Visit report: robot vacuum cleaner and mop with lidar

The customer is a home-appliance brand that sells only through its web shop and online marketplaces. It wants a round robot that vacuums and wet-mops hard floors and short carpet, and maps rooms by lidar. Its present model comes back too often: hair jams the brush, the battery ages, or the parcel was dropped. It plans 60,000 a year. Shelf price is about US$250, so we must leave the factory at US$85 or less.

What they need:
- Body no more than 370 mm across (soft bristles may stand out) and 105 mm high, to pass between chair legs and under sofas.
- No more than 3.2 kg empty.
- 0.4 kg of dust and water on board: at least 350 ml of dust and 200 ml of water, emptied and filled without lifting the robot.
- 1.2 hours on a charge at 30 W average.
- At least 2,500 Pa of suction at the fan.
- Crosses door sills up to 18 mm high, driven at squarely.
- Sweeps right up to the skirting board on either side.
- Never drives off a stair. Touching furniture must register below 10 N.
- The main brush comes out without tools. The battery and anything else that winds up hair need one screwdriver at most.
- The packed robot survives a 0.8 m drop, and a knock on top must not stop the lidar.
- Laser class 1. Plastic that encloses the cells must be rated V-0.

What it must fit: they keep their present dock and adapter. The dock gives 19 V through two sprung contacts 66 mm apart, which press up against the robot's underside 44 mm behind its front edge. The adapter's own plug is 5.5 x 2.1 mm and should also charge the robot directly.

Processes and suppliers are up to us.

## Design

**What the sill and the full bin demand**

I size for the limits: 3.2 kg plus 0.4 kg of load is 3.6 kg, or 35 N. If the two drive wheels carry it all, each has 17.7 N.

An 18 mm sill is the hardest case. With 65 mm wheels the edge lies 29 mm ahead of the axle, so lifting takes 17.7 N x 29 mm = 0.51 N m a wheel. Friction alone would need a coefficient of 29/14.5 = 2, so the tread must hook over the edge.

The second case is balance. Dust and water sit at the rear and must not lift the front caster.

**Where the heavy things go**

The battery lies in front at y 65.5, the bin behind, and the wheel axle 8 mm behind the centre. I estimate the centre of mass 20 mm ahead of the axle when empty, and 2 mm ahead with bin and tank full and no mop. An axle on the centre line would put it 6 mm behind, and the nose would rise. Two acetal skids, 3 mm off the floor, catch the tail on slopes.

| Choice | Taken | Alternative | Why it loses |
|---|---|---|---|
| Wheels | sprung swinging arms | fixed axles | clearance is 9.5 mm; on an 18 mm sill fixed wheels could hang 8.5 mm in the air |
| Lidar drive | belt, motor 54 mm aside | motor on the axis | a 12.5 mm motor under the base reaches z 43.5; the pack's top is at 51 |
| Power to the head | two coils, data by light | slip ring | 300 rpm for 1.2 h is 21,600 rubbing turns a charge |
| Dust and water | one bin, drawn out at the rear | containers lifted out through the top | spilt water runs into the body, and the deck needs a large opening |
| Drive motors | brushed | brushless | six more three-phase drivers; the cost aim rules them out |

Only the fan is brushless, because it runs at 30,000 rpm.

**Wheels that follow the floor**

Each arm swings 24 degrees about a 4 mm pin, 66 mm from the axle, and lets the wheel drop 27 mm. A long extension spring pulls with about 14 N on a 36.5 mm lever: 14 x 36.5/66 = 7.7 N at the wheel. That is less than the empty robot's load on it, so the arms stay on their upper stops on a level floor. At full drop each arm presses a switch, which tells that the robot was lifted.

The TPU tyre has two staggered rows of 20 lugs, 1.8 mm high, to hook the sill. The bumper's lower edge is raised to 20.8 mm in the middle, and behind it a 40 degree ramp lifts the nose.

**Motors against their loads**

Torque is motor power over speed, times ratio, at 0.93 efficiency per gear stage and 0.8 for the belt.

| Axis | Motor | Ratio | Speed | Available | Allowed for |
|---|---|---|---|---|---|
| Wheel | 3 W, 4,800 rpm | 60 | 80 rpm | 0.29 N m | 0.2 |
| Main roller | 9 W, 6,400 rpm | 6.4 | 1,000 rpm | 0.07 N m | 0.05 |
| Side brush | 2 W, 9,000 rpm | 30 | 300 rpm | 0.055 N m | 0.03 |
| Lidar | 0.4 W, 1,600 rpm | 5.3 | 300 rpm | 0.010 N m | 0.004 |

The wheels give 0.27 m/s. For the sill I count on a short peak of 0.6 N m against the 0.51 needed. The wheel axle runs in a 12 mm long sintered bush, with the wheel's middle 6.5 mm beyond its end. At 17.7 N that bends the 4.96 mm journal by 115 N mm, or about 10 MPa. Its plain press fits in gear and hub must also carry the sill's torque; their grip in PA6, which creeps, has to be worked out, and may call for knurls.

**Hair, edges and air**

The roller, its hood and its motor float together on a hinge, and two runners ride on the floor. Two rubber blades and 32 tufts sweep dirt into the bin. The guard snaps on and comes off by two finger tabs, and then the roller lifts out. The caster's roller pulls out by hand; each side brush has one screw.

Two side brushes reach 172 mm from the middle, 7 mm past the body. They share one drive design, which also uses the wheel motors' pinion.

A bought 3,000 Pa blower draws through the bin's filter and blows out at the left side.

**A turret that takes the knock**

The turret cover is screwed to the top shell and stands 2.1 mm clear above the spinning hood. A blow goes through its three posts into the shell, and not into the bearing while the cover gives less than that.

**Feeling the way**

The bumper moves 3.5 mm onto two switches. Its steel leaf spring gives 0.7 N/mm and 2.4 N at rest, so 2.4 + 0.7 x 3.5 = 4.9 N at full travel, plus the switches and friction.

Four sensors look for drops. The front pair looks down 21 mm ahead of the caster's contact; at 0.27 m/s that leaves 78 ms to stop.

**Pieces and how they are made**

At 60,000 a year every rigid plastic piece pays for an injection mould. Walls are mostly 2 mm, with draft, and undercuts are kept where a slide or steel through a window can form them.

| Pieces | Material | Process |
|---|---|---|
| Chassis, battery cover | PC-ABS V0 | injection moulded |
| Top shell, bumper, turret cover | PC-ABS | injection moulded |
| Bin base and top | PC | injection moulded, welded together |
| Lid, wheel housings, roller hood, core and guard, duct, mop plate | ABS | injection moulded |
| Wheel gear cases and covers | PA6-GF30 | injection moulded |
| Gears | acetal running on PA6 | injection moulded |
| Lidar base and table, wheel hubs, caster fork | PA6 | injection moulded |
| Tyres | TPU | moulded over the hubs |
| Wheel axles, caster stem | cold-heading steel C10C | cold headed |
| Charge pads; bumper spring | brass C260; stainless 301 | stamped |
| Gaskets | foam | die cut |

Bought in: motors, blower, pump, class 1 range module, navigation computer, bearings, filter, switches and a pack of four 18650 cells, 14.4 V and 3.4 Ah.

**Leads and water**

The main board lies in front, with sockets along its edges. Leads at pack or charger voltage, at 5 V and at 3.3 V each have their own plug series, and like plugs have like pins, except that the left brush's poles are changed over to turn it the other way. So a swapped lead can at worst turn a motor backward, or run or read the wrong part. Side leads run between the wheel housings and the rim, clear of the arms. Water goes from the tank through a self-closing valve to the pump, then to four drip holes through channels of equal length. Without the mop it would leave a slippery puddle, so the pump's current passes a reed switch that only a magnet in the mop plate closes.

**Building and opening it**

Wheel modules, side drives, roller housing, fan and main board go into the chassis from above. The top shell, with lidar and keys, is plugged in while held open, then closed with eight screws from below. Bumper, roller, battery and mop follow. The pack slides onto fixed blades behind a cover with two screws.

**Check against the brief**

- Size: met; 334 mm front to rear, 331 mm wide, 95 mm high, against 370 and 105.
- Mass: to be weighed; robots of this size and kind weigh about 2.8 kg.
- Dust: met; about 390 ml up to the filter's shelf, against 350. Water: about 240 ml by estimate, to be measured. The bin draws out at the rear.
- Run time: to be tested, with a worn pack too; a new pack gives 14.4 x 3.4/30 = 1.63 h, and at 80 % of its capacity 14.4 x 3.4 x 0.8/30 = 1.31 h. Cells of 2.6 Ah are cheaper but no smaller: new they would give 1.25 h, only 4 % to spare, and aged they would fall short.
- Suction: met at the fan at 14.4 V, by its 3,000 Pa rating against 2,500. Pressure goes with speed squared, so below 13.1 V, late in a charge, it falls short: the blower must be ordered for the pack's lowest voltage.
- Carpet: to be tested; the mop doesn't lift, so it has to come off first.
- Sill: to be tested; torque margin is about 17 %.
- Skirting boards: met in reach, 7 mm on both sides. Only the right side has a wall sensor, so keeping close on the left is to be tested.
- Stairs: to be tested going forward, missed going back. Nothing looks down at the rear, so the robot may back up only over floor it has just crossed. Set on the dock by hand it has crossed none, so it needs two more cliff sensors, one behind each drive wheel, for mop and bin cover the tail. Speaker and fan stand there and have to make room. Touch: at the bumper 4.9 N calculated from the spring, and from the side, up 45 degree notches with a friction coefficient of 0.3, (2.4 + 0.7 x 2.3) x 1.3/0.7 = 7.4 N, to be tested with switches and friction; missed at the turret, where there is no switch. The turret cover must give and press a switch, yet still take a knock. Behind the bumper there is no switch either, and a push of 10 N raises each wheel's torque by 10 N x 32.5 mm/2 = 0.16 N m. Backing, the controller therefore stops when either wheel's torque, read from its motor's current, rises 0.1 N m above what the floor takes: 2 x 0.1/0.0325 = 6.2 N at most in a slow push. At 0.27 m/s the full robot also carries 3.6 x 0.27 x 0.27/2 = 0.13 J, which 10 N stops only in 13 mm, so it backs at 0.03 m/s, where 0.16 mm is enough. Turning swings the round body 8 mm toward that side, where the route leaves as much free. Both are to be tested on carpet and against furniture.
- Hair and battery: met for the roller and caster without tools, and for side brushes and battery with one screwdriver. Missed for the drive wheels, which come out only after the top shell. The wheel modules must drop out from below once the bumper is off, each with its own plug, drop stop and switch; wider openings weaken the chassis.
- Packed drop and knock on top: to be tested, the drop once carton and cushions are designed, which the model lacks.
- Laser class: met by the bought module. V-0: met by chassis and battery cover; the bought battery plug and the pack's cap and sleeve are ordered to it.
- Dock and adapter: met in position and plug; pads 66 mm apart, 44 mm behind the front, and a 5.5 x 2.1 jack. With bin and tank full only about 0.5 N holds the nose down on the sprung contacts, which may lift it; the customer must tell us their force.
- Cost: not costed; that must be done before release, against US$85. Brushed motors, shared drives and moulded snaps serve it.

Weak spots as drawn: with bin and tank full the caster carries only about 0.5 N, and the mop's weight behind the axle can take most of that, so the axle must move back or weight forward. The turret has no contact switch, so furniture between 77 and 95 mm high can wedge it.

Not yet in the model that follows: rear cliff sensors, turret switch, wider wheel openings and the better balance; these hold up its release.

design.py (build123d, millimetres) builds the pieces and their assembly, and ends with product, the parts list, where each made piece names the folder of its shop programs. Part 1 of 4:

FILE: design.py
"""Round robot vacuum cleaner and mop with a lidar. +y is forward, the bin is at the rear."""

from math import acos, atan2, cos, degrees, dist, pi, radians, sin, tan

from build123d import *


# ---- Moulding and fastening
THICK, WALL, THIN = 2.5, 2, 1.8
DRAFT, DEEP_DRAFT, SHUT_OFF = 1, 0.6, 3  # the last where the mould's steel shuts on steel
ROOT, RIB_ROOT = 1, 0.6  # inside radii between walls, and under ribs and bosses
PILOT, CLEAR, BOSS = 2.3, 3.2, 6.4  # for thread-forming screws 2.9
PILOT_S, CLEAR_S, BOSS_S, SUNK_HEAD = 1.75, 2.4, 4.8, 3.8  # for thread-forming screws 2.2
SIDES = (1, -1)  # right, left


def pair(x, y):
    return [(x, y), (-x, y)]


def polar(r, angle, centre=(0, 0)):
    return (centre[0] + r * cos(radians(angle)), centre[1] + r * sin(radians(angle)))


def bearing_to(a, b):
    return degrees(atan2(b[1] - a[1], b[0] - a[0]))


def swung(point, centre, angle):
    return polar(dist(point, centre), bearing_to(centre, point) + angle, centre)


def apex(a, to_a, b, to_b):
    """The point left of the line from a to b that lies at the given distances from both."""
    span = dist(a, b)
    return polar(to_a, bearing_to(a, b) + degrees(acos((to_a**2 + span**2 - to_b**2) / (2 * to_a * span))), a)


# ---- Body
R_BODY, R_SHOULDER, R_RIM, BLEND = 164.5, 164, 160, 4
Z_SKIRT, Z_SHOULDER, Z_RIM = 19, 67.5, 71
R_LID, Z_LID, LID_ROUND, Z_LEDGE, SEAM = 152, 76, 4, 69.8, 0.8
NICK_ANGLE = -10  # a nick in the rim beside the lid's seam
Z_DECK = Z_LID - THICK
Z_CEILING = Z_DECK - THICK
Z_UNDER, R_UNDER, R_DISH, R_FLANGE = 9.5, 147, 151.5, 161.7  # underside of the chassis
Z_FLOOR, Z_FLANGE = Z_UNDER + THICK, Z_SKIRT + WALL
Z_RIBS = 40  # of the ribs round the battery's bay
Z_NOSE, NOSE_X, RAMP_Y = 23, (96, 104), (137, 153)  # a 20 mm step passes under the bumper and meets a ramp of 40 degrees
SKIDS, Z_SKID = pair(103, -92), 3  # they catch the tail on a slope or a step
TOWERS = pair(155, -14) + pair(86, 124) + pair(82, -96) + pair(68, 63)  # deep screws of the top shell
Z_TOWER, TOWER_SEAT = 56, BOSS + 0.4
FREE_TOWERS, FREE_SEAT, FREE_CLEAR = TOWERS[:6], BOSS + 1.2, 3.9  # the inner pair locates the top shell; these leave room for its shrinkage
LID_PEGS, PEG_D, PEG_SLOT = [polar(128, a) for a in (25, 155, 225, 315)], 3, (5, 3.3)  # radial slots keep the lid centred however it shrinks
DECK_GATE, GATE_ROOM = (0, -30), 0.6  # a piece that lies on another's gate leaves room for the vestige
GRID_Y, GRID_PITCH, GRID_CELLS = -86, (30, 28), (4, 3)  # ribs under the deck, over the bin
KEY_Y, KEY_L, KEY_W = 124, 47, 17
KEY_SCREWS, KEY_PADS, Z_KEY_BOARD = pair(30, KEY_Y), pair(14, KEY_Y), 66.4
PANEL_Y, PANEL_Z = (-92, -42), (24, 48)  # side panels
PANEL_OPEN = (-77, -43.5)  # their perforated or open stretch
RECESS_X, ROCKER_Y, JACK_Y = 141, -66, -49  # what the right recess holds

# ---- Bumper
R_BUMPER, Z_BUMPER, BUMPER_T, BUMP = 165, 73.5, 2.2, 3.5
SWAY, R_FLANGE_FRONT = 2, 160.8  # it also gives sideways
BUMPER_SCREWS = [polar(161, 90 + a) for a in (0, 46, -46, 80, -80)]
GUIDES, GUIDE_D = pair(155.9, 4.5), 3  # pegs of the strip: their V notches centre it, and turn a push from the side toward the switches
WINDOW_HALF, WINDOW_Z = 95, (39, 57)  # infrared window
FRONT_SCREWS, FRONT_BOARD_Y = pair(27, 48), 152.5
LEAF_Y, LEAF_T, LEAF_W, LEAF_ROOT, LEAF_ARM, LEAF_ANGLE, LEAF_R = 156, 0.4, 7, 10, 39.5, 3.4, 2.4
LEAF_SCREW, Z_LEAF, LEAF_SET = (0, 150), 36.8, 5  # the arms are bent LEAF_SET degrees further than they sit, and press with 2.4 N at rest
BUMP_SWITCH_ANGLES, R_BUMP_SWITCH = (65, 115), 155.5  # the bumper presses their levers by 2.3
STOP_ANGLE, STOP_W, Z_STOP = 4.1, 2.2, 34  # a rib to each side of a switch takes the blow, 0.5 before the lever lies flat
WALL_SENSOR, WALL_SENSOR_SIZE, WALL_SENSOR_Z, WALL_SENSOR_SPAN = (130, 80), (8, 10), (26, 46), 18  # it looks to the right
SWITCH_L, SWITCH_W, SWITCH_H, SWITCH_HOLES = 12.8, 5.8, 6.5, 6.5  # subminiature microswitch
TERMINAL_L, TERMINAL_PITCH = 3.5, 5.08
LEVER_ROOT, LEVER_L, LEVER_ANGLE = (0.4 - SWITCH_L / 2, SWITCH_H), 13.3, 12.5  # its hinged lever

# ---- Lidar
LIDAR = (0, 45)
R_TURRET, Z_TURRET, R_WELL, CAP_D, CAP_T = 35.5, 95, 37.7, 63, 0.6
SLOT_Z, SLOT_HALF, SLOT_Y, POST_W = (80, 86.3), 29.6, -15.5, 4.4
RIB_Y, RIB_W, R_RIB = -11.5, 3, (30.4, 34.2)  # ribs behind the posts
TURRET_SCREWS = [polar(44, a) for a in (90, 210, 330)]
LIDAR_SCREWS = [polar(46, a) for a in (35, 125, 235)]
Z_WELL, Z_LIDAR, Z_BEARING, Z_BELT, Z_TABLE, R_HEAD = 69.5, 56, 59, 64, 69, 29  # inside of the lidar
LIDAR_MOTOR, R_BELT_BIG, R_BELT_SMALL, BELT_D, INDEX_TEETH = (54, 0), 26.5, 5, 1.5, 15
RANGER_SCREWS, Z_RANGER, LENSES = pair(19, -7), 76, pair(12, 83)
LIDAR_BOARD, LIDAR_BOARD_SCREWS = (-17, 17, -25, 4), pair(8.5, -19.4)  # under the base, with the data receiver on the axis
LIDAR_SOCKET, COIL_PADS, INDEX_PADS = (0, -21), (0, -5.6), (-14, -9)

# ---- Gears: module, teeth of the pinion, teeth of the wheel
SHIFT, THINNING = 0.3, 0.08  # in modules: pinions are shifted out, wheels in
WHEEL_STAGES = ((0.5, 12, 48), (0.6, 13, 52), (0.8, 12, 45))  # 60 : 1
ROLLER_STAGES = ((0.8, 12, 36), (0.8, 14, 30))  # 6.4 : 1
SIDE_STAGES = ((0.5, 12, 66), (0.5, 12, 66))  # 30 : 1
PIN_D, PIN_TIGHT, PIN_SNUG, PIN_FREE = 2, 1.97, 1.98, 2.15  # snug: in the plastics that crack sooner
PIN_FLOOR = 1  # under a pin in its blind hole


def centres(stage):
    return stage[0] * (stage[1] + stage[2]) / 2


# ---- Motors: diameter, length, shaft, shaft length, boss, boss height, hole spacing, thread
MOTOR_370 = (24.4, 31, 2, 6.3, 6.4, 1.6, 17, 2.5)
MOTOR_385 = (27.7, 38, 2.3, 11.5, 10, 1.6, 16, 2.5)
MOTOR_520 = (32, 22, 2, 5.9, 6.4, 1.6, 17, 2.5)
MOTOR_300 = (24.4, 12.5, 2, 10.2, 6.4, 1.6, 16, 2)
MOTOR_TAP = 3.7  # how deep a screw may go in

# ---- Wheel modules, in (y, z)
WHEEL_D, WHEEL_W, WHEEL_X, RIM_D, LUGS = 65, 18, 113, 56, 20
LUG_L, LUG_STAGGER = 0.3, 0.25  # in pitches: gaps run across both rows of the tread, so that the lugs hook over a step's edge
AXLE, PIVOT, WHEEL_MOTOR, DROP = (-8, WHEEL_D / 2), (58, 26), (48, 42), 24  # the axle lies behind the centre of mass, also with a full bin
GEAR_2 = polar(centres(WHEEL_STAGES[2]), 8, AXLE)
GEAR_1 = apex(WHEEL_MOTOR, centres(WHEEL_STAGES[0]), GEAR_2, centres(WHEEL_STAGES[1]))
CASE_X, CASE_H, CASE_W = 123.5, 16.2, 18
CASE_SCREWS = [(30, 51), (-24.5, 16), (52.5, 19.5)]
WHEEL_LEVELS = (3, 6.5, 10.5)  # where each mesh begins, from the motor's face
BAY_X, WELL_X, WELL_Y, BAY_Y, Z_ROOF = 84.4, (100.4, 144.4), (-44, 67), 27, 67.8
WELL_SLANT = 3  # beside the tyre the rear wall slants forward, clear of the side panels
WELL_SCREWS = [(147.7, -32), (147.7, 16), (81, 47)]
SPRING_X, SPRING_Y, SPRING_Z, SPRING_D, SPRING_WIRE = 125.7, (-34, 50), 62.5, 6, 0.8
DROP_SWITCH, Z_DROP_SWITCH, Z_DROP_STOP = (131, -36.6), 14.5, 21.7  # at full drop the lever is pressed by 2.5
BUSH_L, BUSH_FLANGE = 12, 1.5
AXLE_STEPS = ((9, -19.2, -18), (6, -18, -4.2), (4.96, -4.2, 8.3), (4, 8.3, 17.8))  # diameter, from, to

# ---- Main roller, in (y, z)
ROLLER, ROLLER_D, ROLLER_HALF, CORE_D, CORE_BORE = (-4, 18), 38, 80, 21, 16.4  # blades and bristles press 1 into the floor
ROLLER_TURN, BORE_FLAT = 48, 7.5  # how it stands turned; behind the plug its bore has eight flats
FLOAT_PIVOT, FLOAT, SINK, FLOAT_X, FLOAT_PEG = (46, 24), 6, 2, 60.5, 4.4  # from a level floor it rises by FLOAT degrees, and sinks by SINK
CLAMP_SPAN, Z_CRADLE = 14, 26.4
HOOD_X, HOOD_HALF, HOOD_FOOT, HOOD_TOP = (-88.3, 84), 22.4, -11.5, 28
DRIVE_ANGLE, DRIVE_H, SQUARE = 70, 12, 4.4
DRIVE_BEARING, DRIVE_BEARING_Z, DRIVE_BOSS = (10, 15), (-1, 3), 17.6  # sealed bearing 6700
ROLLER_GEAR = polar(centres(ROLLER_STAGES[1]), DRIVE_ANGLE)
ROLLER_MOTOR = polar(centres(ROLLER_STAGES[0]), DRIVE_ANGLE, ROLLER_GEAR)
DRIVE_SCREWS, DRIVE_COVER_SCREWS = [(25.3, 2), (-17.5, 18.5)], [(-13.5, 9.5), (24.5, 25), (12.5, -10)]
MOUTH_HALF, MOUTH_Z, THROAT_HALF = 43, (26, 38), 52
BOOT_H, BOOT_T, BOOT_FLARE, BOOT_Z = 6.35, 1.2, 45, (22.3, 39)
Z_BOOT_TIP = 45.6
SQUEEGEE_T, SQUEEGEE_H, GUARD_HALF = 0.5, ROLLER[1] + HOOD_FOOT, 16.2
HOOK_X, HINGE_STRIP, GUARD_BAR_X, VEE, CAP_SIZE = 64, 34, 28, 3.5, 9
BLADE_T, BLADE_FOOT, BLADE_TABS, TAB_L, TAB_BARB = 1.5, 4.5, (16, 42, 66), 6, 0.7
TUFT_XS, TUFT_D, TUFT_L, TUFT_DEPTH = (4, 12, 20, 36, 45, 54, 63, 72), 2.2, 9.7, 3  # a tuft fills its hole, and its staple bites into the hole's wall
ROLLER_PIN, PIN_HEAD = (3, 16), (5.2, 1.8)

# ---- Side brushes, caster, sensors and battery
BRUSH, BRUSH_ANGLE, BRUSH_R, R_BRUSH_LANDS = (87, 91), 160, 85, 60  # the bristles reach 7 past the robot's side
SIDE_GEAR, SIDE_MOTOR = (centres(SIDE_STAGES[1]), 0), (centres(SIDE_STAGES[0]) + centres(SIDE_STAGES[1]), 0)
SIDE_SCREWS, SIDE_H = [(5, 22.5), (5, -22.5), (58.5, 0)], 10
CASTER_Y, TRAIL, CASTER_D, Z_SOCKET, Z_STEM = 125, 6, 18, 29, 41
Z_FORK, FORK_RAMP, CHEEK_X, CASTER_PIN = 6, ((1.5, 3), (17.4, 15)), (6.4, 8.4), (3, 20)
CLIFFS = [(x, y, lift) for at, lift in (((35, 140), 6), ((117, 73.5), 0)) for x, y in pair(*at)]  # the front two look down 21 ahead of the caster, through the ramp
CLIFF_SCREW, Z_CLIFF, CLIFF_WELL_X, CLIFF_EYE_X = 11, 17, 2.9, 3.6  # emitter and receiver stand outside their lenses' axes, so that their beams cross
LENS_D, LENS_T, LENS_DOME, LENS_FLAT, Z_LENS = 4.4, 1.8, 0.9, 0.4, 10.3
PADS, PAD_SIZE, PAD_T, PAD_R, PAD_TAB = pair(33, 125), 14, 0.4, 0.4, 6
PACK, PACK_Y, PACK_SCREWS = (76, 38, 38), 65.5, pair(46.5, 65.5)  # four 18650 cells, and at their left end a cap 9 long with protection board and socket
PACK_PLUG, PLUG_SIZE, PLUG_SPAN, Z_PLUG = (-33.5, 70), (4, 13), 21, 58
PACK_KEY_Y, PACK_KEY = 59, 2  # a rib in the bay and a groove in the cap

# ---- Main board
Z_BOARD, BOARD_T, BOARD_HALF, BOARD_Y, BOARD_CORNER = 50, 1.6, 78, (88, 147), (36, 124)
BOARD_SCREWS, BOARD_RESTS, SOCKET_H = pair(29, 101) + pair(73, 121), pair(17.5, 145), 8
COMPUTER, COMPUTER_SIZE = (-12.8, 101), 23  # the navigation computer
# Each rail has its own series of plug, and like plugs have like pins, so that no lead fits where it could do harm.
PH, ZH, PICO = "JST PH", "JST ZH", "Molex PicoBlade"  # for the pack's and the charger's volts, for 5 V, for 3.3 V
SERIES = {PH: (2, 3.9, 4.5, 6, SOCKET_H), ZH: (1.5, 3, 3.5, 4.5, 5.6), PICO: (1.25, 3, 3.2, 4.2, 5.7)}  # pitch, length beyond the end pins, width, height, height with the plug
SOCKETS = {  # (series, ways), x, y, turn
    "battery": ((PH, 5), 7, 92, 0), "switch": ((PH, 7), 23.5, 92, 0), "roller": ((PH, 2), 37, 92, 0), "fan": ((PH, 4), -52, 92, 0),
    "lidar motor": ((ZH, 2), 45, 92, 0), "pump": ((ZH, 2), 67, 102, 90), "speaker": ((ZH, 3), 53, 92, 0), "lidar": ((ZH, 4), -38, 92, 0), "wall": ((ZH, 4), 62, 117.5, 0),
    "front": ((PICO, 6), 12, 142, 0), "keys": ((PICO, 6), -12, 142, 0), "bin": ((PICO, 2), -67, 102, 90),
    **{f"{hand} {name}": (kind, s * x, y, turn) for s, hand in zip(SIDES, ("right", "left")) for name, kind, x, y, turn in (
        ("wheel", (PH, 6), 66, 92, 0), ("side cliff", (PICO, 4), 74, 102, 90), ("drop", (PICO, 2), 74, 112, 90), ("bump", (PICO, 2), 61, 124, 0),
        ("brush", (PH, 2), 52, 129, 0), ("cliff", (PICO, 4), 40, 135, 0), ("pad", (PH, 3), 28, 141, 0))},
}
COUNT_WORDS, SERIES_WORDS = {2: "Two", 3: "Three", 4: "Four", 5: "Five", 6: "Six", 7: "Seven"}, {PH: "socket", ZH: "small socket", PICO: "fine socket"}
SOCKET_NAMES = {(series, ways): f"{COUNT_WORDS[ways]}-way {SERIES_WORDS[series]}" for (series, ways), *_ in SOCKETS.values()}

# ---- Bin
BIN_HALF, BIN_Z, Z_SEAM, R_BIN, R_BIN_TOP = 130, (18, 60), 42.5, 164.3, 163.8
R_TANK, RIDGE_AT = 161.6, 1  # both halves have one inner face; the weld runs so far outside it
RIDGE = (0.5, 0.35, 30)  # width, height and flank of the energy director; it is drawn as moulded, in the rim that it melts into
KEEL_HALF, Z_KEEL, BIN_GROOVE_X = 63, 16, 92.4
LATCH_HALF, LATCH_Z, LATCH_TRAVEL, GRIP_HALF, GRIP_Z = 15.5, (40, 59), 3.5, 13.3, (43.6, 57.4)
SWELL = ((17, -163.7), (26, -161))  # the upper band swells toward the latch
LATCH_Y, LATCH_SPRING_Y, LATCH_SPRING_D, LATCH_WIRE = (-165, -152), -157, 6, 0.6  # inside of the latch
APRON_HALF, APRON_Y = 11, (-161.7, -160.4)
LATCH_PLATE = 17.6  # half its back plate: the edges stay 0.9 off the grooves' floors, which leaves room for the gate's vestige
BIN_MAGNET, MAGNET_D, MAGNET_H, REED = (-103, -108.6), 6, 3, (14, 3.5)  # a reed switch, upright like the magnet's axis, finds that the bin is in
DUST_HALF, DUST_Y, WING_Y, Z_DUST = 75, (-124, -32.5), -103, 12.3
FILTER, FILTER_Y, Z_FILTER = (129, 68, 8), -78, 46
HINGE, LID_OPEN = (-38.5, 56.5), 97
KNUCKLE_D, KNUCKLE_W = 5, 14  # of the lid
HINGE_RIB, Z_HINGE_RIB, HINGE_WEB = 1.3, 55, 6  # a rib between the knuckles and a web behind each bear a push on the open lid
SEAL_HALF, SEAL_Y, Z_SEAL, SEAL_T = 68.5, (-115.8, -43.75), 56.8, 2  # inside of the rim on which the lid's gasket closes
LID_CATCH_Y, LID_CATCH_W, Z_LID_CATCH = -93, 7.5, 49.3  # the slides of their windows pass ahead of the wings' tips
FILTER_SEAL_T, FILTER_SEAL_W, Z_FILTER_FOOT = 1.5, 2, Z_FILTER + 1.1
OUTLET_Y, OUTLET_Z, FILLER, FILLER_TAB, VALVE = (-87, -50), (49, 55.3), (93, -117), 215, (100, 26.5)
FLAP_T, FLAP_Z = 0.5, (24, 40.8)
BIN_GATE, GATE_GROOVE = (0, -90), (10, 0.7)  # the vestige of the base's gate runs in a groove of the chassis: width, depth

# ---- Fan, water and mop
FAN, R_FAN, FAN_Z, DUCT_X, DUCT_SEAL_W = (-106, -71.5), 27, (34, 47), -77, 2.5
BIN_RIB = 0.3  # two ribs in the bin's bay hold the bin against the duct's gasket
FAN_SCREWS = [polar(31.5, a) for a in (60, 240)]
NOZZLE_Y, NOZZLE_X, FAN_INLET = (4.5, 26), -31, 24
SLEEVE_Y, SLEEVE_Z = (-80, -43.1), (23.8, 48.4)
PUMP, PUMP_D, SPEAKER, SPEAKER_D, SPEAKER_H, NIPPLE = (90, -51), 16, (112, -68), 28, 6.5, (91, -83)
SPEAKER_SCREWS = [polar(17.5, a, SPEAKER) for a in (45, 225)]
R_MOP, MOP_Y, Z_MOP, CLOTH_T, MOP_HOOKS, Z_MOP_CATCH = 128, -45, 3.3, 4, pair(84, -68), 17  # the floor presses the cloth by 0.7
DRIP_PITCH, CHANNEL_W, CHANNEL_WALL, HOOK_SWING = 50, 2.4, 1.3, 2.2
MOP_MAGNET, MOP_REED = (93.5, -66), (93.5, -71.7)  # a reed switch lies on the floor of the chassis with one end over the magnet, which wouldn't close it from under its middle


# ======== Sketches and features that many pieces share
def disc(d, at=(0, 0)):
    with BuildSketch() as s:
        with Locations(at):
            Circle(d / 2)
    return s.face()


def discs(d, places):
    return [disc(d, at) for at in places]


def rect(x0, x1, y0, y1, r=0):
    with BuildSketch() as s:
        with Locations(((x0 + x1) / 2, (y0 + y1) / 2)):
            RectangleRounded(abs(x1 - x0), abs(y1 - y0), r) if r else Rectangle(abs(x1 - x0), abs(y1 - y0))
    return s.face()


def centred(length, width, at=(0, 0), r=0):
    return rect(at[0] - length / 2, at[0] + length / 2, at[1] - width / 2, at[1] + width / 2, r)


def slot(length, width, at=(0, 0), angle=0):
    with BuildSketch() as s:
        with Locations(at):
            SlotOverall(length, width, rotation=angle)
    return s.face()


def poly(points, r=0):
    with BuildSketch() as s:
        with BuildLine():
            Polyline(*points, close=True)
        make_face()
        if r:
            fillet(s.vertices(), r)
    return s.face()


def blended(points, corners, r):
    """A polygon, or an outline, in which only some of the corners are rounded."""
    with BuildSketch() as s:
        add(poly(points) if isinstance(points, list) else points)
        fillet([v for v in s.vertices() if any(dist((v.X, v.Y), at) < 0.01 for at in corners)], r)
    return s.face()


def merged(*outlines, within=(), without=()):
    with BuildSketch() as s:
        add(outlines)
        for outline in within:
            add(outline, mode=Mode.INTERSECT)
        if without:
            add(without, mode=Mode.SUBTRACT)
    return s.face()


def webbed(*outlines, r=RIB_ROOT + 0.2):
    """Walls and ribs as one outline, rounded where they meet."""
    plan, own = merged(*outlines), [v.center() for outline in outlines for v in outline.vertices()]
    return blended(plan, [(v.X, v.Y) for v in plan.vertices() if all((v.center() - other).length > 0.01 for other in own)], r)


def grown(outline, by):
    return Face(outline.outer_wire().offset_2d(by, kind=Kind.INTERSECTION))


def wrapped(circles, less=0):
    """The outline of a band drawn anticlockwise round circles (centre, radius)."""
    ring = [(c, r - less) for c, r in circles]
    ways = [bearing_to(a, b) - degrees(acos((ra - rb) / dist(a, b))) for (a, ra), (b, rb) in zip(ring, ring[1:] + ring[:1])]
    with BuildSketch() as s:
        with BuildLine():
            for k, (c, r) in enumerate(ring):
                following, radius = ring[(k + 1) % len(ring)]
                ThreePointArc(polar(r, ways[k - 1], c), polar(r, ways[k - 1] + (ways[k] - ways[k - 1]) % 360 / 2, c), polar(r, ways[k], c))
                Line(polar(r, ways[k], c), polar(radius, ways[k], following))
        make_face()
    return s.face()


def band(r0, r1, a0, a1):
    with BuildSketch() as s:
        with BuildLine():
            for r in (r0, r1):
                ThreePointArc(polar(r, a0), polar(r, (a0 + a1) / 2), polar(r, a1))
            for a in (a0, a1):
                Line(polar(r0, a), polar(r1, a))
        make_face()
    return s.face()


def teeth(module, count, shift):
    """Involute teeth of 20 degrees, the first on +x."""
    pitch, pressure = module * count / 2, radians(20)
    base, tip, root = pitch * cos(pressure), pitch + module * (1 + shift), pitch - module * (1.25 - shift)
    involute = lambda a: tan(a) - a
    half = lambda r: degrees((pi / 2 + 2 * shift * tan(pressure) - THINNING) / count + involute(pressure) - involute(acos(min(base / r, 1))))
    foot, edges = max(base, root), []
    for a in (360 * k / count for k in range(count)):
        for s in SIDES:
            edges.append(Edge.make_three_point_arc(*(polar(r, a + s * half(r)) for r in (foot, (foot + tip) / 2, tip))))
            if foot > root:
                edges.append(Edge.make_line(polar(root, a + s * half(foot)), polar(foot, a + s * half(foot))))
        edges.append(Edge.make_line(polar(tip, a - half(tip)), polar(tip, a + half(tip))))
        edges.append(Edge.make_line(polar(root, a + half(foot)), polar(root, a + 360 / count - half(foot))))
    return Face(Wire(edges))


def pinion_of(stage):
    return teeth(stage[0], stage[1], SHIFT)


def wheel_of(stage):
    return teeth(stage[0], stage[2], -SHIFT)


def prism(outline, a, b, draft=0, along="Z"):
    """The outline at a, narrowing by the draft toward b. It is drawn in (x, y) along Z, (y, z) along X, (x, z) along Y."""
    plane, a, b = {"Z": (Plane.XY, a, b), "X": (Plane.YZ, a, b), "Y": (Plane.XZ, -a, -b)}[along]
    solid = Solid.extrude(outline, (0, 0, b - a))
    if draft:
        walls = [f for f in solid.faces() if abs(f.normal_at().Z) < 0.5]
        solid = solid.draft(walls, Plane.XY if b > a else -Plane.XY, draft)
    return solid.moved(plane.offset(a).location)


def listed(outlines):
    return outlines if isinstance(outlines, list) else [outlines]


def pad(outlines, a, b, draft=DRAFT, along="Z", mode=Mode.ADD):
    add([prism(outline, a, b, draft, along) for outline in listed(outlines)], mode=mode)


def pocket(outlines, a, b, draft=DRAFT, along="Z"):
    pad(outlines, a, b, draft, along, Mode.SUBTRACT)


def edges_at(solid, z):
    return [edge for edge in solid.edges() if all(abs((edge @ t).Z - z) < 0.001 for t in (0, 0.5, 1))]


def hollow(outlines, a, b, draft=DRAFT, r=ROOT):
    """A pocket whose walls meet its floor in a radius."""
    rooms = [prism(outline, a, b, draft) for outline in listed(outlines)]
    add([room.fillet(r, edges_at(room, b)) for room in rooms], mode=Mode.SUBTRACT)


def footed(outline, a, b, draft, level, r=ROOT):
    """A prism that widens in a radius where it leaves the face at that level."""
    upright, ground = prism(outline, a, b, draft), prism(centred(500, 500), level, 2 * a - b)
    both = upright.fuse(ground)
    root = [edge for edge in edges_at(both, level) if edge.length < 499]
    return (both.fillet(r, root) - ground).solid()


def rooted(outlines, a, b, level, draft=DRAFT, r=ROOT):
    """A pad with a radius at its root."""
    add([footed(outline, a, b, draft, level, r) for outline in listed(outlines)])


def holes(d, places, a, b, along="Z"):
    pocket(discs(d, places), a, b, 0, along)


def pilots(d, places, a, b, along="Z"):
    """Cored holes for thread-forming screws, which enter at a."""
    pocket(discs(d, places), a, b, DEEP_DRAFT, along)


def lead_in(d, places, z, way, size=0.4):
    """A chamfer at the mouth of holes that run from z, up (1) or down (-1)."""
    add([spun([(0, z), (d / 2 + size, z), (d / 2 - size, z + 2 * way * size), (0, z + 2 * way * size)]).moved(Pos(*at)) for at in places], mode=Mode.SUBTRACT)


def spun(profile):
    """A profile in (radius, z), revolved about z."""
    return Solid.revolve(Plane.XZ * (poly(profile) if isinstance(profile, list) else profile), 360, Axis.Z)


def bead(outline, z, width, height, draft):
    """A ridge that hangs from z, along the edge of an outline."""
    return prism(merged(grown(outline, width / 2), without=[grown(outline, -width / 2)]), z, z - height, draft)


def turned(profile, mode=Mode.ADD):
    add(spun(profile), mode=mode)


def mirrored(part, plane):
    with BuildPart() as p:
        add(part.solid().mirror(plane))
    return p.part


def flipped(outline, side):
    return outline if side > 0 else outline.mirror(Plane.YZ)


# ======== Top shell, lid, turret and panels
def skirt_radius(z, depth=0):
    return R_BODY + (R_SHOULDER - R_BODY) * (z - Z_SKIRT) / (Z_SHOULDER - Z_SKIRT) - depth


def skirt_layer(outer, inner):
    """A layer of the skirt between two depths under its outer face."""
    return spun([(skirt_radius(z, depth), z) for z, depth in ((Z_SKIRT, inner), (Z_SKIRT, outer), (Z_SHOULDER, outer), (Z_SHOULDER, inner))])


def panel_outline(less=0, r=1.5):
    return rect(PANEL_Y[0] + less, PANEL_Y[1] - less, PANEL_Z[0] + less, PANEL_Z[1] - less, r)


def panel_window(side, play=0):
    return prism(panel_outline(play), side * 200, side * 128, 0, "X")


def bumper_room():
    return prism(merged(rect(-190, 190, -1.4, 190), without=[disc(2 * R_RIM - 3)]), Z_UNDER, Z_DECK + 1, DEEP_DRAFT)


def bin_opening():
    edge, top = BIN_HALF + 0.9, BIN_Z[1] + 0.5
    return prism(poly([(-edge - 0.4, 5), (edge + 0.4, 5), (edge - 0.2, top), (0.2 - edge, top)], 4), -190, -90, 0, "Y")


def on_lidar(places):
    return [(LIDAR[0] + x, LIDAR[1] + y) for x, y in places]


def make_top_shell():
    inner, shoulder = Z_SHOULDER - 1.2, [(R_RIM, Z_RIM), (R_SHOULDER, Z_SHOULDER)]
    gutter, eave, ceiling_edge = (149.6, Z_LEDGE), [(skirt_radius(inner, WALL), inner), (R_RIM, Z_LEDGE - THIN)], (145, Z_CEILING)  # inside corners
    with BuildPart() as p:
        section = blended([(0, Z_DECK), (146, Z_DECK), gutter, (R_LID + SEAM, Z_LEDGE), (R_LID + SEAM, Z_RIM), *shoulder, (R_BODY, Z_SKIRT),
                           (skirt_radius(Z_SKIRT, WALL), Z_SKIRT), *eave, (148.6, Z_LEDGE - THIN), ceiling_edge, (0, Z_CEILING)], shoulder, BLEND)
        turned(blended(section, [gutter, *eave, ceiling_edge], ROOT))
        # the front half keeps only the ledge on which the bumper rides
        add(bumper_room(), mode=Mode.SUBTRACT)
        pocket(merged(rect(-180, 180, -0.7, 180), without=[disc(2 * R_LID)]), Z_DECK, Z_LEDGE, 0)
        pad(rect(-4.5, 4.5, -R_LID - 2, -R_LID - 0.15), Z_LEDGE, Z_RIM + 0.6, 0)  # pry tab of the lid
        pocket(rect(R_LID, R_LID + 4.5, -0.7, 0.7).rotate(Axis.Z, NICK_ANGLE), Z_RIM, Z_LEDGE, 0)
        # opening for the bin, and windows for the side panels
        add([bin_opening(), *(panel_window(s) for s in SIDES)], mode=Mode.SUBTRACT)
        # well for the turret, and bosses for turret and lidar
        rooted(disc(102, LIDAR), Z_CEILING + 0.5, Z_WELL - WALL, Z_CEILING)
        hollow(disc(98, LIDAR), Z_DECK, Z_WELL)
        pad(discs(BOSS_S, on_lidar(TURRET_SCREWS)), Z_WELL - 1, Z_WELL - 6)
        pad(discs(BOSS_S + 0.4, on_lidar(LIDAR_SCREWS)), Z_WELL - 1, Z_LIDAR + WALL)
        holes(70, [LIDAR], Z_DECK, Z_WELL - 3)
        pilots(PILOT_S, on_lidar(TURRET_SCREWS), Z_WELL, Z_WELL - 6)
        pilots(PILOT_S, on_lidar(LIDAR_SCREWS), Z_LIDAR, Z_WELL - WALL)
        # seat of the keys, bosses for the deep screws, slots for the lid's pegs
        pad(discs(BOSS_S, KEY_SCREWS), Z_CEILING + 0.5, Z_KEY_BOARD + BOARD_T)
        pocket(slot(KEY_L + 0.4, KEY_W + 0.4, (0, KEY_Y)), Z_DECK, Z_KEY_BOARD, 0)
        pilots(PILOT_S, KEY_SCREWS, Z_KEY_BOARD + BOARD_T, Z_DECK)
        pad(discs(BOSS + 0.3, TOWERS[2:4]), Z_LEDGE - THIN + 1.5, Z_TOWER)  # these two run into the deck's slope
        pilots(PILOT, TOWERS[2:4], Z_TOWER, Z_LEDGE - THIN)
        for some, ceiling in ((TOWERS[:2], Z_LEDGE - THIN), (TOWERS[4:], Z_CEILING)):
            rooted(discs(BOSS + 0.3, some), ceiling + 1.5, Z_TOWER, ceiling, r=RIB_ROOT)
            pilots(PILOT, some, Z_TOWER, ceiling)
        lead_in(PILOT, TOWERS, Z_TOWER, 1)
        pocket([slot(*PEG_SLOT, at, bearing_to((0, 0), at)) for at in LID_PEGS], Z_DECK, Z_CEILING, 0)
        pocket(rect(MOUTH_HALF + 1, WELL_X[0], 0, 22, 3), Z_CEILING, Z_CEILING + 0.7)  # room for the roller's motor
        # runners and ribs over the bin, and the upper stops of the roller's float
        (wide, long), (columns, rows), rib = GRID_PITCH, GRID_CELLS, 1.6
        rooted(centred(columns * wide + rib, rows * long + rib, (0, GRID_Y), 2.6), Z_CEILING + 0.5, BIN_Z[1] + 2, Z_CEILING, r=RIB_ROOT)
        cells = [(wide * (i - (columns - 1) / 2), GRID_Y + long * (j - (rows - 1) / 2)) for i in range(columns) for j in range(rows)]
        hollow([centred(wide - rib + 0.3, long - rib + 0.3, at, ROOT) for at in cells], BIN_Z[1] + 2, Z_CEILING, r=RIB_ROOT)
        pad([centred(1.2, rows * long - 4, at) for at in pair(columns * wide / 2, GRID_Y)], BIN_Z[1] + 2, BIN_Z[1] + 0.4)
        stop_y, hood = ROLLER[0] - 12, (FLOAT_PIVOT[0], ROLLER[1] + HOOD_TOP)
        y, z = swung(hood, FLOAT_PIVOT, -FLOAT)
        pad([centred(1.8, 4, at) for at in pair(40, stop_y)], Z_CEILING + 0.5, z + (y - stop_y + 1.8) * tan(radians(FLOAT)), DEEP_DRAFT)
    return p.part


def make_lid():
    foot = Z_LEDGE + 0.5
    with BuildPart() as p:
        pad(disc(2 * R_LID), foot, Z_LID)
        fillet(p.edges().group_by(Axis.Z)[-1], LID_ROUND)
        turned([(0, foot), (R_LID - THIN, foot), (R_LID - WALL, Z_DECK - 1.8), (R_LID - 4, Z_DECK), (0, Z_DECK)], Mode.SUBTRACT)
        pad(discs(PEG_D, LID_PEGS), Z_DECK, Z_DECK - 3, 0)
        add(spun([(0, Z_DECK), (7, Z_DECK), (4, Z_DECK + GATE_ROOM), (0, Z_DECK + GATE_ROOM)]).moved(Pos(*DECK_GATE)), mode=Mode.SUBTRACT)  # over the deck's gate
        holes(2 * R_WELL, [LIDAR], Z_LID, foot)
        lead_in(2 * R_WELL, [LIDAR], Z_LID, -1, 0.6)
        pocket(slot(KEY_L + 1, KEY_W + 1, (0, KEY_Y)), Z_LID, foot, 0)
    return p.part


def turret_slots():
    """The openings between the three posts: rear, right and left."""
    sides = [prism(rect(SLOT_Y, 70, *SLOT_Z, 2), 0, s * 70, 0, "X") & prism(rect(s * POST_W / 2, s * 80, *SLOT_Z, 2), -30, 70, 0, "Y") for s in SIDES]
    return [prism(rect(-SLOT_HALF, SLOT_HALF, *SLOT_Z, 2), -70, SLOT_Y - 0.5, 0, "Y"), *(s.solid() for s in sides)]


def turret_inside():
    """All that lies inside the middle of the turret's wall and roof."""
    return spun([(0, Z_WELL), (R_WELL - 1.3, Z_WELL), (R_WELL - 1.4, Z_LID - 1.4), (R_TURRET - 0.6, Z_LID + 1.2), (R_TURRET - 0.9, Z_TURRET - 3.2), (R_TURRET - 3.2, Z_TURRET - 1.5), (0, Z_TURRET - 1.5)])


def make_turret_cover():
    seat = Z_TURRET - CAP_T
    plans = [*(rect(s * (SLOT_HALF + 0.1), s * 40, -30, RIB_Y) for s in SIDES), rect(-RIB_W / 2, RIB_W / 2, R_RIB[0], 40)]
    ribs = [prism(plan, seat - 1, Z_WELL + 1, DEEP_DRAFT) & turret_inside() for plan in plans]
    with BuildPart() as p:
        turned([(R_WELL - 0.4, Z_WELL), (R_WELL - 0.5, Z_LID - 1), (R_TURRET + 0.3, Z_LID + 1.5), (R_TURRET, Z_TURRET - 2.4), (R_TURRET - 0.8, Z_TURRET - 1), (R_TURRET - 2.8, Z_TURRET),
                (CAP_D / 2 + 0.2, Z_TURRET), (CAP_D / 2 + 0.2, seat), (0, seat), (0, seat - THIN), (R_TURRET - 3.5, seat - THIN), (R_TURRET - 1.8, seat - 3.4),
                (R_TURRET - 1.5, Z_LID + 1), (R_WELL - 2.3, Z_LID - 1.7), (R_WELL - 2.2, Z_WELL)])
        pad([merged(wrapped([(at, 3.6), (polar(35, bearing_to((0, 0), at)), 6)]), without=[disc(2 * R_WELL - 3)]) for at in TURRET_SCREWS], Z_WELL, Z_WELL + THIN, 0)
        holes(CLEAR_S, TURRET_SCREWS, Z_WELL, Z_DECK)
        add(ribs)
        add(turret_slots(), mode=Mode.SUBTRACT)
        add([rib & prism(disc(2 * R_RIB[1]), *SLOT_Z, DEEP_DRAFT) for rib in ribs])
    return p.part


def make_turret_cap():
    with BuildPart() as p:
        pad(disc(CAP_D), 0, CAP_T, 0)
    return p.part


def make_key_panel():
    foot, top = Z_KEY_BOARD + BOARD_T, Z_LID + 0.6
    with BuildPart() as p:
        pad(slot(KEY_L + 0.1, KEY_W + 0.1), foot, top)
        fillet(p.edges().group_by(Axis.Z)[-1], 0.6)
        pad(slot(KEY_L + 2.4, KEY_W + 2.4), foot, Z_CEILING)
        hollow(slot(KEY_L - 3.2, KEY_W - 3.2), foot, top - 1.6)
    return p.part


def panel_blank(side):
    """The face that fills the window, and the flange that is welded behind the skirt."""
    with BuildPart() as p:
        add(skirt_layer(0.15, WALL + 0.4) & panel_window(side, 0.15))
        add(skirt_layer(WALL, WALL + 1.4) & prism(merged(panel_outline(-2.2, 2), without=[panel_outline(1.3, 1)]), side * 170, side * 120, 0, "X"))
    return p.part


def make_vent_panel():
    rows, columns, pitch = 5, 8, 4
    with BuildPart() as p:
        add(panel_blank(-1))
        add(skirt_layer(WALL, WALL + 1.4) & prism(rect(SLEEVE_Y[0] - 0.4, SLEEVE_Y[0] + 1.8, *PANEL_Z), -170, -120, 0, "X"))  # rib for the exhaust sleeve
        pocket([centred(2.7, 2.7, (PANEL_OPEN[0] + 1.4 + pitch * (c + r % 2 / 2), sum(PANEL_Z) / 2 + pitch * (r - rows // 2))) for r in range(rows) for c in range(columns)], -170, -130, 0, "X")
    return p.part


def make_switch_panel():
    middle = sum(PANEL_Z) / 2
    with BuildPart() as p:
        pad(rect(PANEL_OPEN[0] - 1.3, PANEL_OPEN[1] + 1.3, PANEL_Z[0] + 0.2, PANEL_Z[1] - 0.2, 2), R_BODY - 4, RECESS_X - 1.6, DEEP_DRAFT, "X")
        add(skirt_layer(WALL, -15), mode=Mode.SUBTRACT)
        add(panel_blank(1))
        pocket(rect(*PANEL_OPEN, PANEL_Z[0] + 1.5, PANEL_Z[1] - 1.5, 1), R_BODY - 4, RECESS_X, DEEP_DRAFT, "X")
        pocket(centred(19.2, 13, (ROCKER_Y, middle)), RECESS_X, RECESS_X - 2, 0, "X")  # cut-out of a KCD1 rocker
        holes(8.2, [(JACK_Y, middle)], RECESS_X, RECESS_X - 2, "X")  # for an M8 jack
    return p.part


# ======== Bumper, built about the centre of its arc
def bumper_radius(z, depth=0):
    return R_BUMPER + 0.3 - 0.55 * (z - Z_SKIRT) / (Z_RIM - Z_SKIRT) - depth


def bumper_layer(outer, inner):
    return spun([(bumper_radius(z, depth), z) for z, depth in ((Z_SKIRT, inner), (Z_SKIRT, outer), (Z_RIM, outer), (Z_RIM, inner))])


def bumper_window(play=0):
    return prism(rect(play - WINDOW_HALF, WINDOW_HALF - play, WINDOW_Z[0] + play, WINDOW_Z[1] - play, 4), 200, 120, 0, "Y")


def bumper_ends():
    return prism(rect(-190, 190, -190, 0.7), Z_UNDER, Z_BUMPER + 1, DEEP_DRAFT)


def wall_window():
    y = WALL_SENSOR[1] - BUMP
    return prism(rect(y - 6, y + 6, WALL_SENSOR_Z[0] + 1, WALL_SENSOR_Z[1] - 1, 3), 190, 130, 0, "X")


def under_nose(lift=0, wider=0):
    """The room under the bumper's lower edge, which is raised in the middle."""
    half = [(190, 0), (190, Z_SKIRT + lift), (NOSE_X[1] + wider, Z_SKIRT + lift), (NOSE_X[0] + wider, Z_NOSE + lift)]
    return prism(poly(half + [(-x, z) for x, z in half[::-1]]), -190, 190, 0, "Y")


BUMPER_BOSSES = [(x, y, Z_NOSE if abs(x) < NOSE_X[0] else Z_SKIRT) for x, y in BUMPER_SCREWS]
BUMPER_BOSS_H = 9.5
BUMPER_GATE = polar(bumper_radius(Z_SKIRT, 1.5), bearing_to((0, 0), BUMPER_SCREWS[2]))  # on its lower edge


def make_bumper():
    lip, edge = Z_LEDGE + 0.2, [(bumper_radius(Z_RIM), Z_BUMPER)]
    with BuildPart() as p:
        corner = (bumper_radius(lip, BUMPER_T), lip)
        section = blended([(bumper_radius(Z_SKIRT), Z_SKIRT), *edge, (R_RIM - 0.5, Z_BUMPER), (R_RIM - 2.5, lip + 1.6),
                           (R_LID, lip + 1.6), (R_LID, lip), corner, (bumper_radius(Z_SKIRT, BUMPER_T), Z_SKIRT)], edge, BLEND)
        turned(blended(section, [corner], ROOT))
        holes(2 * (R_LID + SEAM + SWAY), [(0, -SWAY)], lip, Z_BUMPER)  # the gap to the lid narrows toward the ends
        add(bumper_ends(), mode=Mode.SUBTRACT)
        add([under_nose(), bumper_window(), wall_window()], mode=Mode.SUBTRACT)
        for x, y, z in BUMPER_BOSSES:
            pad(wrapped([((x, y), BOSS_S / 2), (polar(162.3, bearing_to((0, 0), (x, y))), BOSS_S / 2 - 0.1)]), z + BUMPER_BOSS_H, z)
            pilots(PILOT_S, [(x, y)], z, z + BUMPER_BOSS_H - 1.5)
    return p.part


def gate_relief():
    """Room in the strip for the vestige of the bumper's gate."""
    return prism(disc(4.4, BUMPER_GATE), Z_SKIRT + 0.2, Z_SKIRT - GATE_ROOM, 30)


def make_bumper_strip():
    with BuildPart() as p:
        turned([(R_DISH + 2.7, Z_NOSE + 1), (R_BUMPER + 0.2, Z_NOSE + 1), (R_BUMPER - 1, Z_SKIRT - BUMPER_T - 1), (R_DISH + 2.7, Z_SKIRT - BUMPER_T - 1)])
        add(under_nose(), mode=Mode.INTERSECT)
        add([under_nose(-BUMPER_T), prism(disc(2 * R_FLANGE + 1.2), 0, Z_RIM) - under_nose(-0.3)], mode=Mode.SUBTRACT)  # it slides under the chassis' flange
        pocket(rect(-180, 180, -180, 0.6), Z_RIM, Z_UNDER, 0)
        for x, y, z in BUMPER_BOSSES:
            pad(disc(BOSS_S, (x, y)), z - 1, z, 0)
        pad(discs(GUIDE_D, GUIDES), Z_SKIRT - 1, Z_FLANGE + 0.5, 0)
        holes(CLEAR_S, BUMPER_SCREWS, Z_UNDER, Z_NOSE)
        add(gate_relief(), mode=Mode.SUBTRACT)
        for x, y, z in BUMPER_BOSSES:  # countersunk, so that no head hangs into the way of a step
            lead_in(CLEAR_S, [(x, y)], z - BUMPER_T, 1, (SUNK_HEAD - CLEAR_S) / 2 + 0.1)
    return p.part


def make_bumper_window():
    with BuildPart() as p:
        add(bumper_layer(0.1, BUMPER_T + 0.3) & bumper_window(0.15))
        flange = merged(rect(-WINDOW_HALF - 2.5, WINDOW_HALF + 2.5, WINDOW_Z[0] - 2.2, WINDOW_Z[1] + 2.2, 5), without=[rect(2.5 - WINDOW_HALF, WINDOW_HALF - 2.5, WINDOW_Z[0] + 1.5, WINDOW_Z[1] - 1.5, 3)])
        add(bumper_layer(BUMPER_T, BUMPER_T + 1.3) & prism(flange, 170, 110, 0, "Y"))
        pad(discs(BOSS_S, FRONT_SCREWS), 161.8, FRONT_BOARD_Y, along="Y")
        pilots(PILOT_S, FRONT_SCREWS, FRONT_BOARD_Y, 160.5, "Y")
    return p.part


def make_bumper_spring():
    """A leaf with two arms. It hangs from a tab that lies on z = 0, and its back is on y = 0."""
    top, knee = -LEAF_R - 2, (LEAF_ROOT, LEAF_T + LEAF_R)
    heel = lambda r, a: polar(r, a - 90, knee)
    tip = lambda r: polar(LEAF_ARM, LEAF_ANGLE, heel(r, LEAF_ANGLE))
    with BuildPart() as p:
        with BuildSketch(Plane.XY.offset(top)):
            with BuildLine():
                for r in (LEAF_R, LEAF_R + LEAF_T):
                    Line((0, knee[1] - r), heel(r, 0))
                    ThreePointArc(heel(r, 0), heel(r, LEAF_ANGLE / 2), heel(r, LEAF_ANGLE))
                    Line(heel(r, LEAF_ANGLE), tip(r))
                Line(tip(LEAF_R), tip(LEAF_R + LEAF_T))
                Line((0, 0), (0, LEAF_T))
            make_face()
            mirror(about=Plane.YZ)
        extrude(amount=-LEAF_W)
        bend = merged(disc(2 * (LEAF_R + LEAF_T), (-LEAF_R, -LEAF_R)), within=[rect(-LEAF_R, 5, -LEAF_R, 5)], without=[disc(2 * LEAF_R, (-LEAF_R, -LEAF_R))])
        pad([bend, rect(0, LEAF_T, top, -LEAF_R), rect(-10, -LEAF_R, 0, LEAF_T)], -5, 5, 0, "X")
        holes(CLEAR, [(0, LEAF_SCREW[1] - LEAF_Y)], -1, 1)
    return p.part


# ======== Bin: dust room in front, water tank round its rear
def bin_outline(radius):
    wing = [(BIN_HALF, -180), (BIN_HALF, -99.5), (BIN_HALF - 2, -95.5)]  # its tip has a lead-in
    facia = merged(disc(2 * radius), within=[poly(wing + [(-x, y) for x, y in wing[::-1]])], without=[disc(2 * radius - 2 * WALL)])
    return blended(merged(merged(disc(2 * radius), within=[rect(-180, 180, -180, WING_Y)]), facia, rect(-DUST_HALF, DUST_HALF, *DUST_Y, 4)), pair(DUST_HALF, WING_Y), ROOT)


def latch_well(more=0):
    """The dry well in which the latch slides, with a groove for each edge of its back plate."""
    return merged(rect(-LATCH_HALF - 0.55 - more, LATCH_HALF + 0.55 + more, -170, LATCH_Y[1]), rect(-LATCH_HALF - 3 - more, LATCH_HALF + 3 + more, LATCH_Y[1] - WALL - 0.35 - more, LATCH_Y[1] + 0.35 + more))


def tank_outline(less=0):
    """The tank's inner face at the seam. It goes round the latch, and round a rib behind the upright groove."""
    rib = disc(9, polar(R_TANK + 3.4, -degrees(acos(BIN_GROOVE_X / R_BIN_TOP))))
    return merged(disc(2 * (R_TANK - less)), within=[rect(-120, 120, -180, WING_Y - THIN)], without=[rect(-DUST_HALF, DUST_HALF, DUST_Y[0], 0, 4), latch_well(THIN + less), rib])


def dust_outline(less, r=None):
    return rect(less - DUST_HALF, DUST_HALF - less, DUST_Y[0] + less, DUST_Y[1] - less, r or max(4 - less, 1))


def bin_inlet():
    return prism(rect(-MOUTH_HALF, MOUTH_HALF, *MOUTH_Z, 3), 10, DUST_Y[1] - 3, 0, "Y")


def valve_seat():
    return prism(disc(8, VALVE), 10, WING_Y - 5, 0, "Y").fuse(prism(disc(11, VALVE), 10, WING_Y - 1.6, 0, "Y"))


def latch_gap():
    return prism(rect(-LATCH_HALF - 0.3, LATCH_HALF + 0.3, LATCH_Z[0] - LATCH_TRAVEL, 50, 4), -190, -160, 0, "Y")

def make_bin_base():
    lean = (Z_SEAM - BIN_Z[0]) * tan(radians(DEEP_DRAFT))
    with BuildPart() as p:
        pad(bin_outline(R_BIN), Z_SEAM, BIN_Z[0], DEEP_DRAFT)
        pad(merged(disc(2 * (R_BIN - lean)), within=[rect(-KEEL_HALF, KEEL_HALF, -180, DUST_Y[0] + 2)]), BIN_Z[0], Z_KEEL, 0)
        pad(dust_outline(0), Z_SEAM, Z_DUST, DEEP_DRAFT)
        hollow(dust_outline(WALL), Z_SEAM, Z_DUST + WALL, DEEP_DRAFT)
        hollow(tank_outline(), Z_SEAM, BIN_Z[0] + THICK, DEEP_DRAFT)
        hollow(merged(tank_outline(0.6), within=[rect(THIN - KEEL_HALF, KEEL_HALF - THIN, -180, DUST_Y[0] - 0.8)]), BIN_Z[0] + THICK + ROOT, Z_KEEL + THICK, DEEP_DRAFT)
        # well, notch and spring peg of the latch
        pocket(merged(latch_well(), within=[disc(2 * R_BIN - 2 * THIN)]), Z_SEAM, Z_KEEL + THIN, DEEP_DRAFT)
        add(latch_gap(), mode=Mode.SUBTRACT)
        pad(disc(4.2, (0, LATCH_SPRING_Y)), Z_KEEL + 1, Z_KEEL + 8)
        pad(rect(VALVE[0] - 7, VALVE[0] + 7, WING_Y - 3.6, WING_Y - 1), BIN_Z[0] + 1, VALVE[1] + 7, DEEP_DRAFT)
        add([bin_inlet(), valve_seat()], mode=Mode.SUBTRACT)
        pad(disc(MAGNET_D + 3.4, BIN_MAGNET), BIN_Z[0] + 1, BIN_Z[0] + MAGNET_H + THIN)
        holes(MAGNET_D + 0.1, [BIN_MAGNET], BIN_Z[0], BIN_Z[0] + MAGNET_H)
    return p.part


def bin_outlet():
    return prism(rect(*OUTLET_Y, *OUTLET_Z, 2), -170, 1 - SEAL_HALF, 0, "X")


def catch_window(side):
    return prism(centred(LID_CATCH_W + 1, 2.8, (LID_CATCH_Y, Z_LID_CATCH - 1.3)), side * 170, side * (DUST_HALF - 3), 0, "X")


def seal_outline(more=0):
    return rect(-SEAL_HALF - more, SEAL_HALF + more, SEAL_Y[0] - more, SEAL_Y[1] + more, 1.5 + more)


def filler_outline(more=0):
    return wrapped([(FILLER, 8.5 + more), (polar(15, FILLER_TAB, FILLER), 4.3 + more)])


def hinge_hole(side, d, depth):
    return prism(disc(d, HINGE), side * 170, side * (DUST_HALF - depth), 0, "X")


def latch_notch():
    return prism(rect(-LATCH_HALF - 0.55, LATCH_HALF + 0.55, -190, LATCH_Y[1] + 0.35), Z_SEAM, BIN_Z[1] + 1, DEEP_DRAFT)


def boot_ramp():
    """The upper lip of the roller's boot rides up this face as the roller floats."""
    foot = (DUST_Y[1] - 0.05, Z_BOOT_TIP)
    y, z = swung(foot, FLOAT_PIVOT, -FLOAT - 0.5)
    return [(foot[0] - 0.5, foot[1]), foot, (y, z), (foot[0] - 0.5, z + 0.5)]


def ramp_room():
    """All that lies between the ramp's leaning ends."""
    return prism(rect(-THROAT_HALF - 1, THROAT_HALF + 1, DUST_Y[1] - 1.4, DUST_Y[1] + 8), Z_SEAM - 1, BIN_Z[1], SHUT_OFF)


def make_bin_top():
    roof = BIN_Z[1] - THIN
    swell = [*SWELL, *((-x, y) for x, y in SWELL[::-1])]
    with BuildPart() as p:
        pad([bin_outline(R_BIN_TOP), blended(swell, pair(*SWELL[0]), 6)], Z_SEAM, BIN_Z[1], DEEP_DRAFT)
        pad(rect(-BIN_HALF, BIN_HALF, 0, BIN_Z[1] + 0.05, 4), 0, -180, 0, "Y", Mode.INTERSECT)
        hollow(tank_outline(), Z_SEAM, roof, DEEP_DRAFT)
        pocket(rect(BIN_GROOVE_X - 0.5, BIN_GROOVE_X + 0.5, -140, -(R_BIN_TOP**2 - BIN_GROOVE_X**2) ** 0.5 + 0.9), BIN_Z[1], Z_SEAM, DEEP_DRAFT)
        # bay of the filter, with a lip that locates the top in the base
        pad(dust_outline(WALL + 0.15), Z_SEAM, Z_SEAM - 1.5, 0)
        hollow(dust_outline(WALL + 1.3), Z_SEAM - 1.5, Z_FILTER - 1.6, r=RIB_ROOT)
        hollow(dust_outline(WALL, 0.5), BIN_Z[1], Z_FILTER, DEEP_DRAFT)
        rooted(seal_outline(THIN), Z_FILTER - 0.5, Z_SEAL, Z_FILTER, DEEP_DRAFT)
        pad(rect(1 - DUST_HALF, -SEAL_HALF, OUTLET_Y[0] - THIN, OUTLET_Y[1] + THIN), Z_FILTER, Z_SEAL, DEEP_DRAFT)
        hollow(seal_outline(0.2), Z_SEAL, Z_FILTER, DEEP_DRAFT, RIB_ROOT)
        pad([centred(3, THIN, (s * (FILTER[0] / 2 + 1.75), FILTER_Y + k * 30)) for s in SIDES for k in SIDES] + [centred(THIN, 1.2, at) for at in pair(45, FILTER_Y - FILTER[1] / 2 - 0.85)], Z_FILTER, Z_FILTER + 2.8, 0)
        pocket(centred(FILTER[0] - 8, FILTER[1] - 8, (0, FILTER_Y), 2), Z_FILTER, Z_SEAM, 0)
        add(prism(poly(boot_ramp()), -DUST_HALF, DUST_HALF, 0, "X") & ramp_room())
        # well and notch of the latch
        pocket(merged(latch_well(), within=[disc(2 * R_BIN_TOP - 2 * THIN)]), Z_SEAM, roof, DEEP_DRAFT)
        add(latch_notch(), mode=Mode.SUBTRACT)
        # sunk filling hole, outlet to the fan, windows of the lid's catches and holes of the hinge
        pad(filler_outline(1.5), roof, roof - THIN, 0)
        pocket(filler_outline(), BIN_Z[1], roof, 0)
        holes(12, [FILLER], roof, Z_SEAM)
        add([bin_outlet(), *map(catch_window, SIDES), *(hinge_hole(s, PIN_FREE, 3) for s in SIDES)], mode=Mode.SUBTRACT)
        # weld, round the tank and round the dust room
        add([bead(outline, Z_SEAM, *RIDGE) for outline in (grown(tank_outline(), RIDGE_AT), dust_outline(RIDGE_AT))])
    return p.part


def lid_catch_flanks():
    """All that lies between the leaning flanks of the lid's catches."""
    return prism(centred(200, LID_CATCH_W + 0.5, (0, LID_CATCH_Y)), BIN_Z[1], Z_FILTER, SHUT_OFF)


def make_bin_lid():
    half, nose, under = DUST_HALF - WALL - 0.4, BIN_Z[1] - HINGE[1], BIN_Z[1] - THIN
    with BuildPart() as p:
        pad(merged(rect(DUST_Y[0] + WALL + 0.4, HINGE[0], under, BIN_Z[1]), merged(disc(2 * nose, HINGE), within=[rect(HINGE[0], 0, HINGE[1], 70)], without=[disc(2 * (nose - THIN), HINGE)])), -half, half, 0, "X")
        back, foot = HINGE[0] - KNUCKLE_D / 2, HINGE[1] - KNUCKLE_D / 2
        for s in SIDES:
            pad(merged(disc(KNUCKLE_D, HINGE), rect(back, back + KNUCKLE_D, HINGE[1], under + 0.5)), s * half, s * (half - KNUCKLE_W), 0, "X")
            pad(poly([(HINGE[0], under), (HINGE[0] - HINGE_WEB, under), (back, foot), (HINGE[0], foot)]), s * half, s * (half - HINGE_RIB), 0, "X")
        pad(rect(1 - half, half - 1, back, back + HINGE_RIB), under, Z_HINGE_RIB)
        pocket([rect(s * (half - KNUCKLE_W / 2), s * (half - KNUCKLE_W + HINGE_RIB), back + HINGE_RIB + 0.2, back + KNUCKLE_D - HINGE_RIB, RIB_ROOT) for s in SIDES], foot, under)  # cored out beyond the pins
        pad(dust_outline(WALL + 0.4), BIN_Z[1], Z_SEAM, 0, mode=Mode.INTERSECT)
        # two catches, whose faces of 60 degrees hold twice the 31 N of the gaskets and then let go; feet that hold the filter down; a notch for a finger nail
        catch = [(half - 1.5, under + 0.3), (half - 1.05, Z_LID_CATCH - 2.3), (half - 0.2, Z_LID_CATCH - 2.3), (half + 0.9, Z_LID_CATCH - 0.6), (half + 0.9, Z_LID_CATCH - 0.3), (half, Z_LID_CATCH + 0.2), (half - 0.15, under + 0.3)]
        add([prism(flipped(poly(catch), s), -190, 0, 0, "Y") & lid_catch_flanks() for s in SIDES])
        pad([centred(10, 1.6, at) for s in SIDES for at in pair(45, FILTER_Y + s * (FILTER[1] / 2 - 2.4))], under, Z_FILTER_FOOT + FILTER[2])
        pocket(slot(24, 5, (0, DUST_Y[0] + WALL + 0.4)), BIN_Z[1], under, 0)
        add([hinge_hole(s, PIN_SNUG, 8.4) for s in SIDES], mode=Mode.SUBTRACT)
    return p.part


def make_lid_gasket():
    with BuildPart() as p:
        pad(seal_outline(2.6), 0, SEAL_T, 0)
        pocket(seal_outline(-1), 0, SEAL_T, 0)
    return p.part


def make_filter_gasket():
    with BuildPart() as p:
        pad(centred(*FILTER[:2], r=1), 0, FILTER_SEAL_T, 0)
        pocket(centred(FILTER[0] - 2 * FILTER_SEAL_W, FILTER[1] - 2 * FILTER_SEAL_W, r=1), 0, FILTER_SEAL_T, 0)
    return p.part


def make_latch():
    plate = LATCH_Y[1] - WALL
    with BuildPart() as p:
        pad(rect(-LATCH_HALF, LATCH_HALF, *LATCH_Z, 4), plate, LATCH_Y[0], DEEP_DRAFT, "Y")
        fillet(p.edges().group_by(Axis.Y)[0], 1.2)
        grip = prism(rect(-GRIP_HALF, GRIP_HALF, *GRIP_Z, 2.5), LATCH_Y[0], plate, DRAFT, "Y")
        add(grip.fillet(ROOT, grip.edges().group_by(Axis.Y)[-1]), mode=Mode.SUBTRACT)
        pad(rect(-APRON_HALF, APRON_HALF, *APRON_Y), LATCH_Z[0] + 0.5, LATCH_Z[0] - LATCH_TRAVEL - 1, DEEP_DRAFT)  # shuts the gap under it
        # back plate, hook and spring peg
        pad(rect(-LATCH_PLATE, LATCH_PLATE, LATCH_Z[0], BIN_Z[1] - THIN), LATCH_Y[1], plate, 0, "Y")
        pad(poly([(-161.7, LATCH_Z[1] - 0.5), (-156, LATCH_Z[1] - 0.5), (-161, BIN_Z[1] + 3), (-161.7, BIN_Z[1] + 3)]), -6, 6, 0, "X")
        pad(disc(4, (0, LATCH_SPRING_Y)), LATCH_Z[0] + 0.5, LATCH_Z[0] - 4, 0)
    return p.part


def make_fill_plug():  # with a bead, a tab to pull and a hole that lets air in as the pump draws
    with BuildPart() as p:
        turned([(0.65, 1.6), (8.2, 1.6), (8.2, 0), (6.3, 0), (6.3, -THIN - 0.1), (6.7, -THIN - 0.6), (6.7, -3), (5.6, -5), (4.4, -5), (4.4, 0), (0.65, 0)])
        pad(slot(11.5, 6, polar(9.75, FILLER_TAB), FILLER_TAB), 0, 1.6, 0)
    return p.part
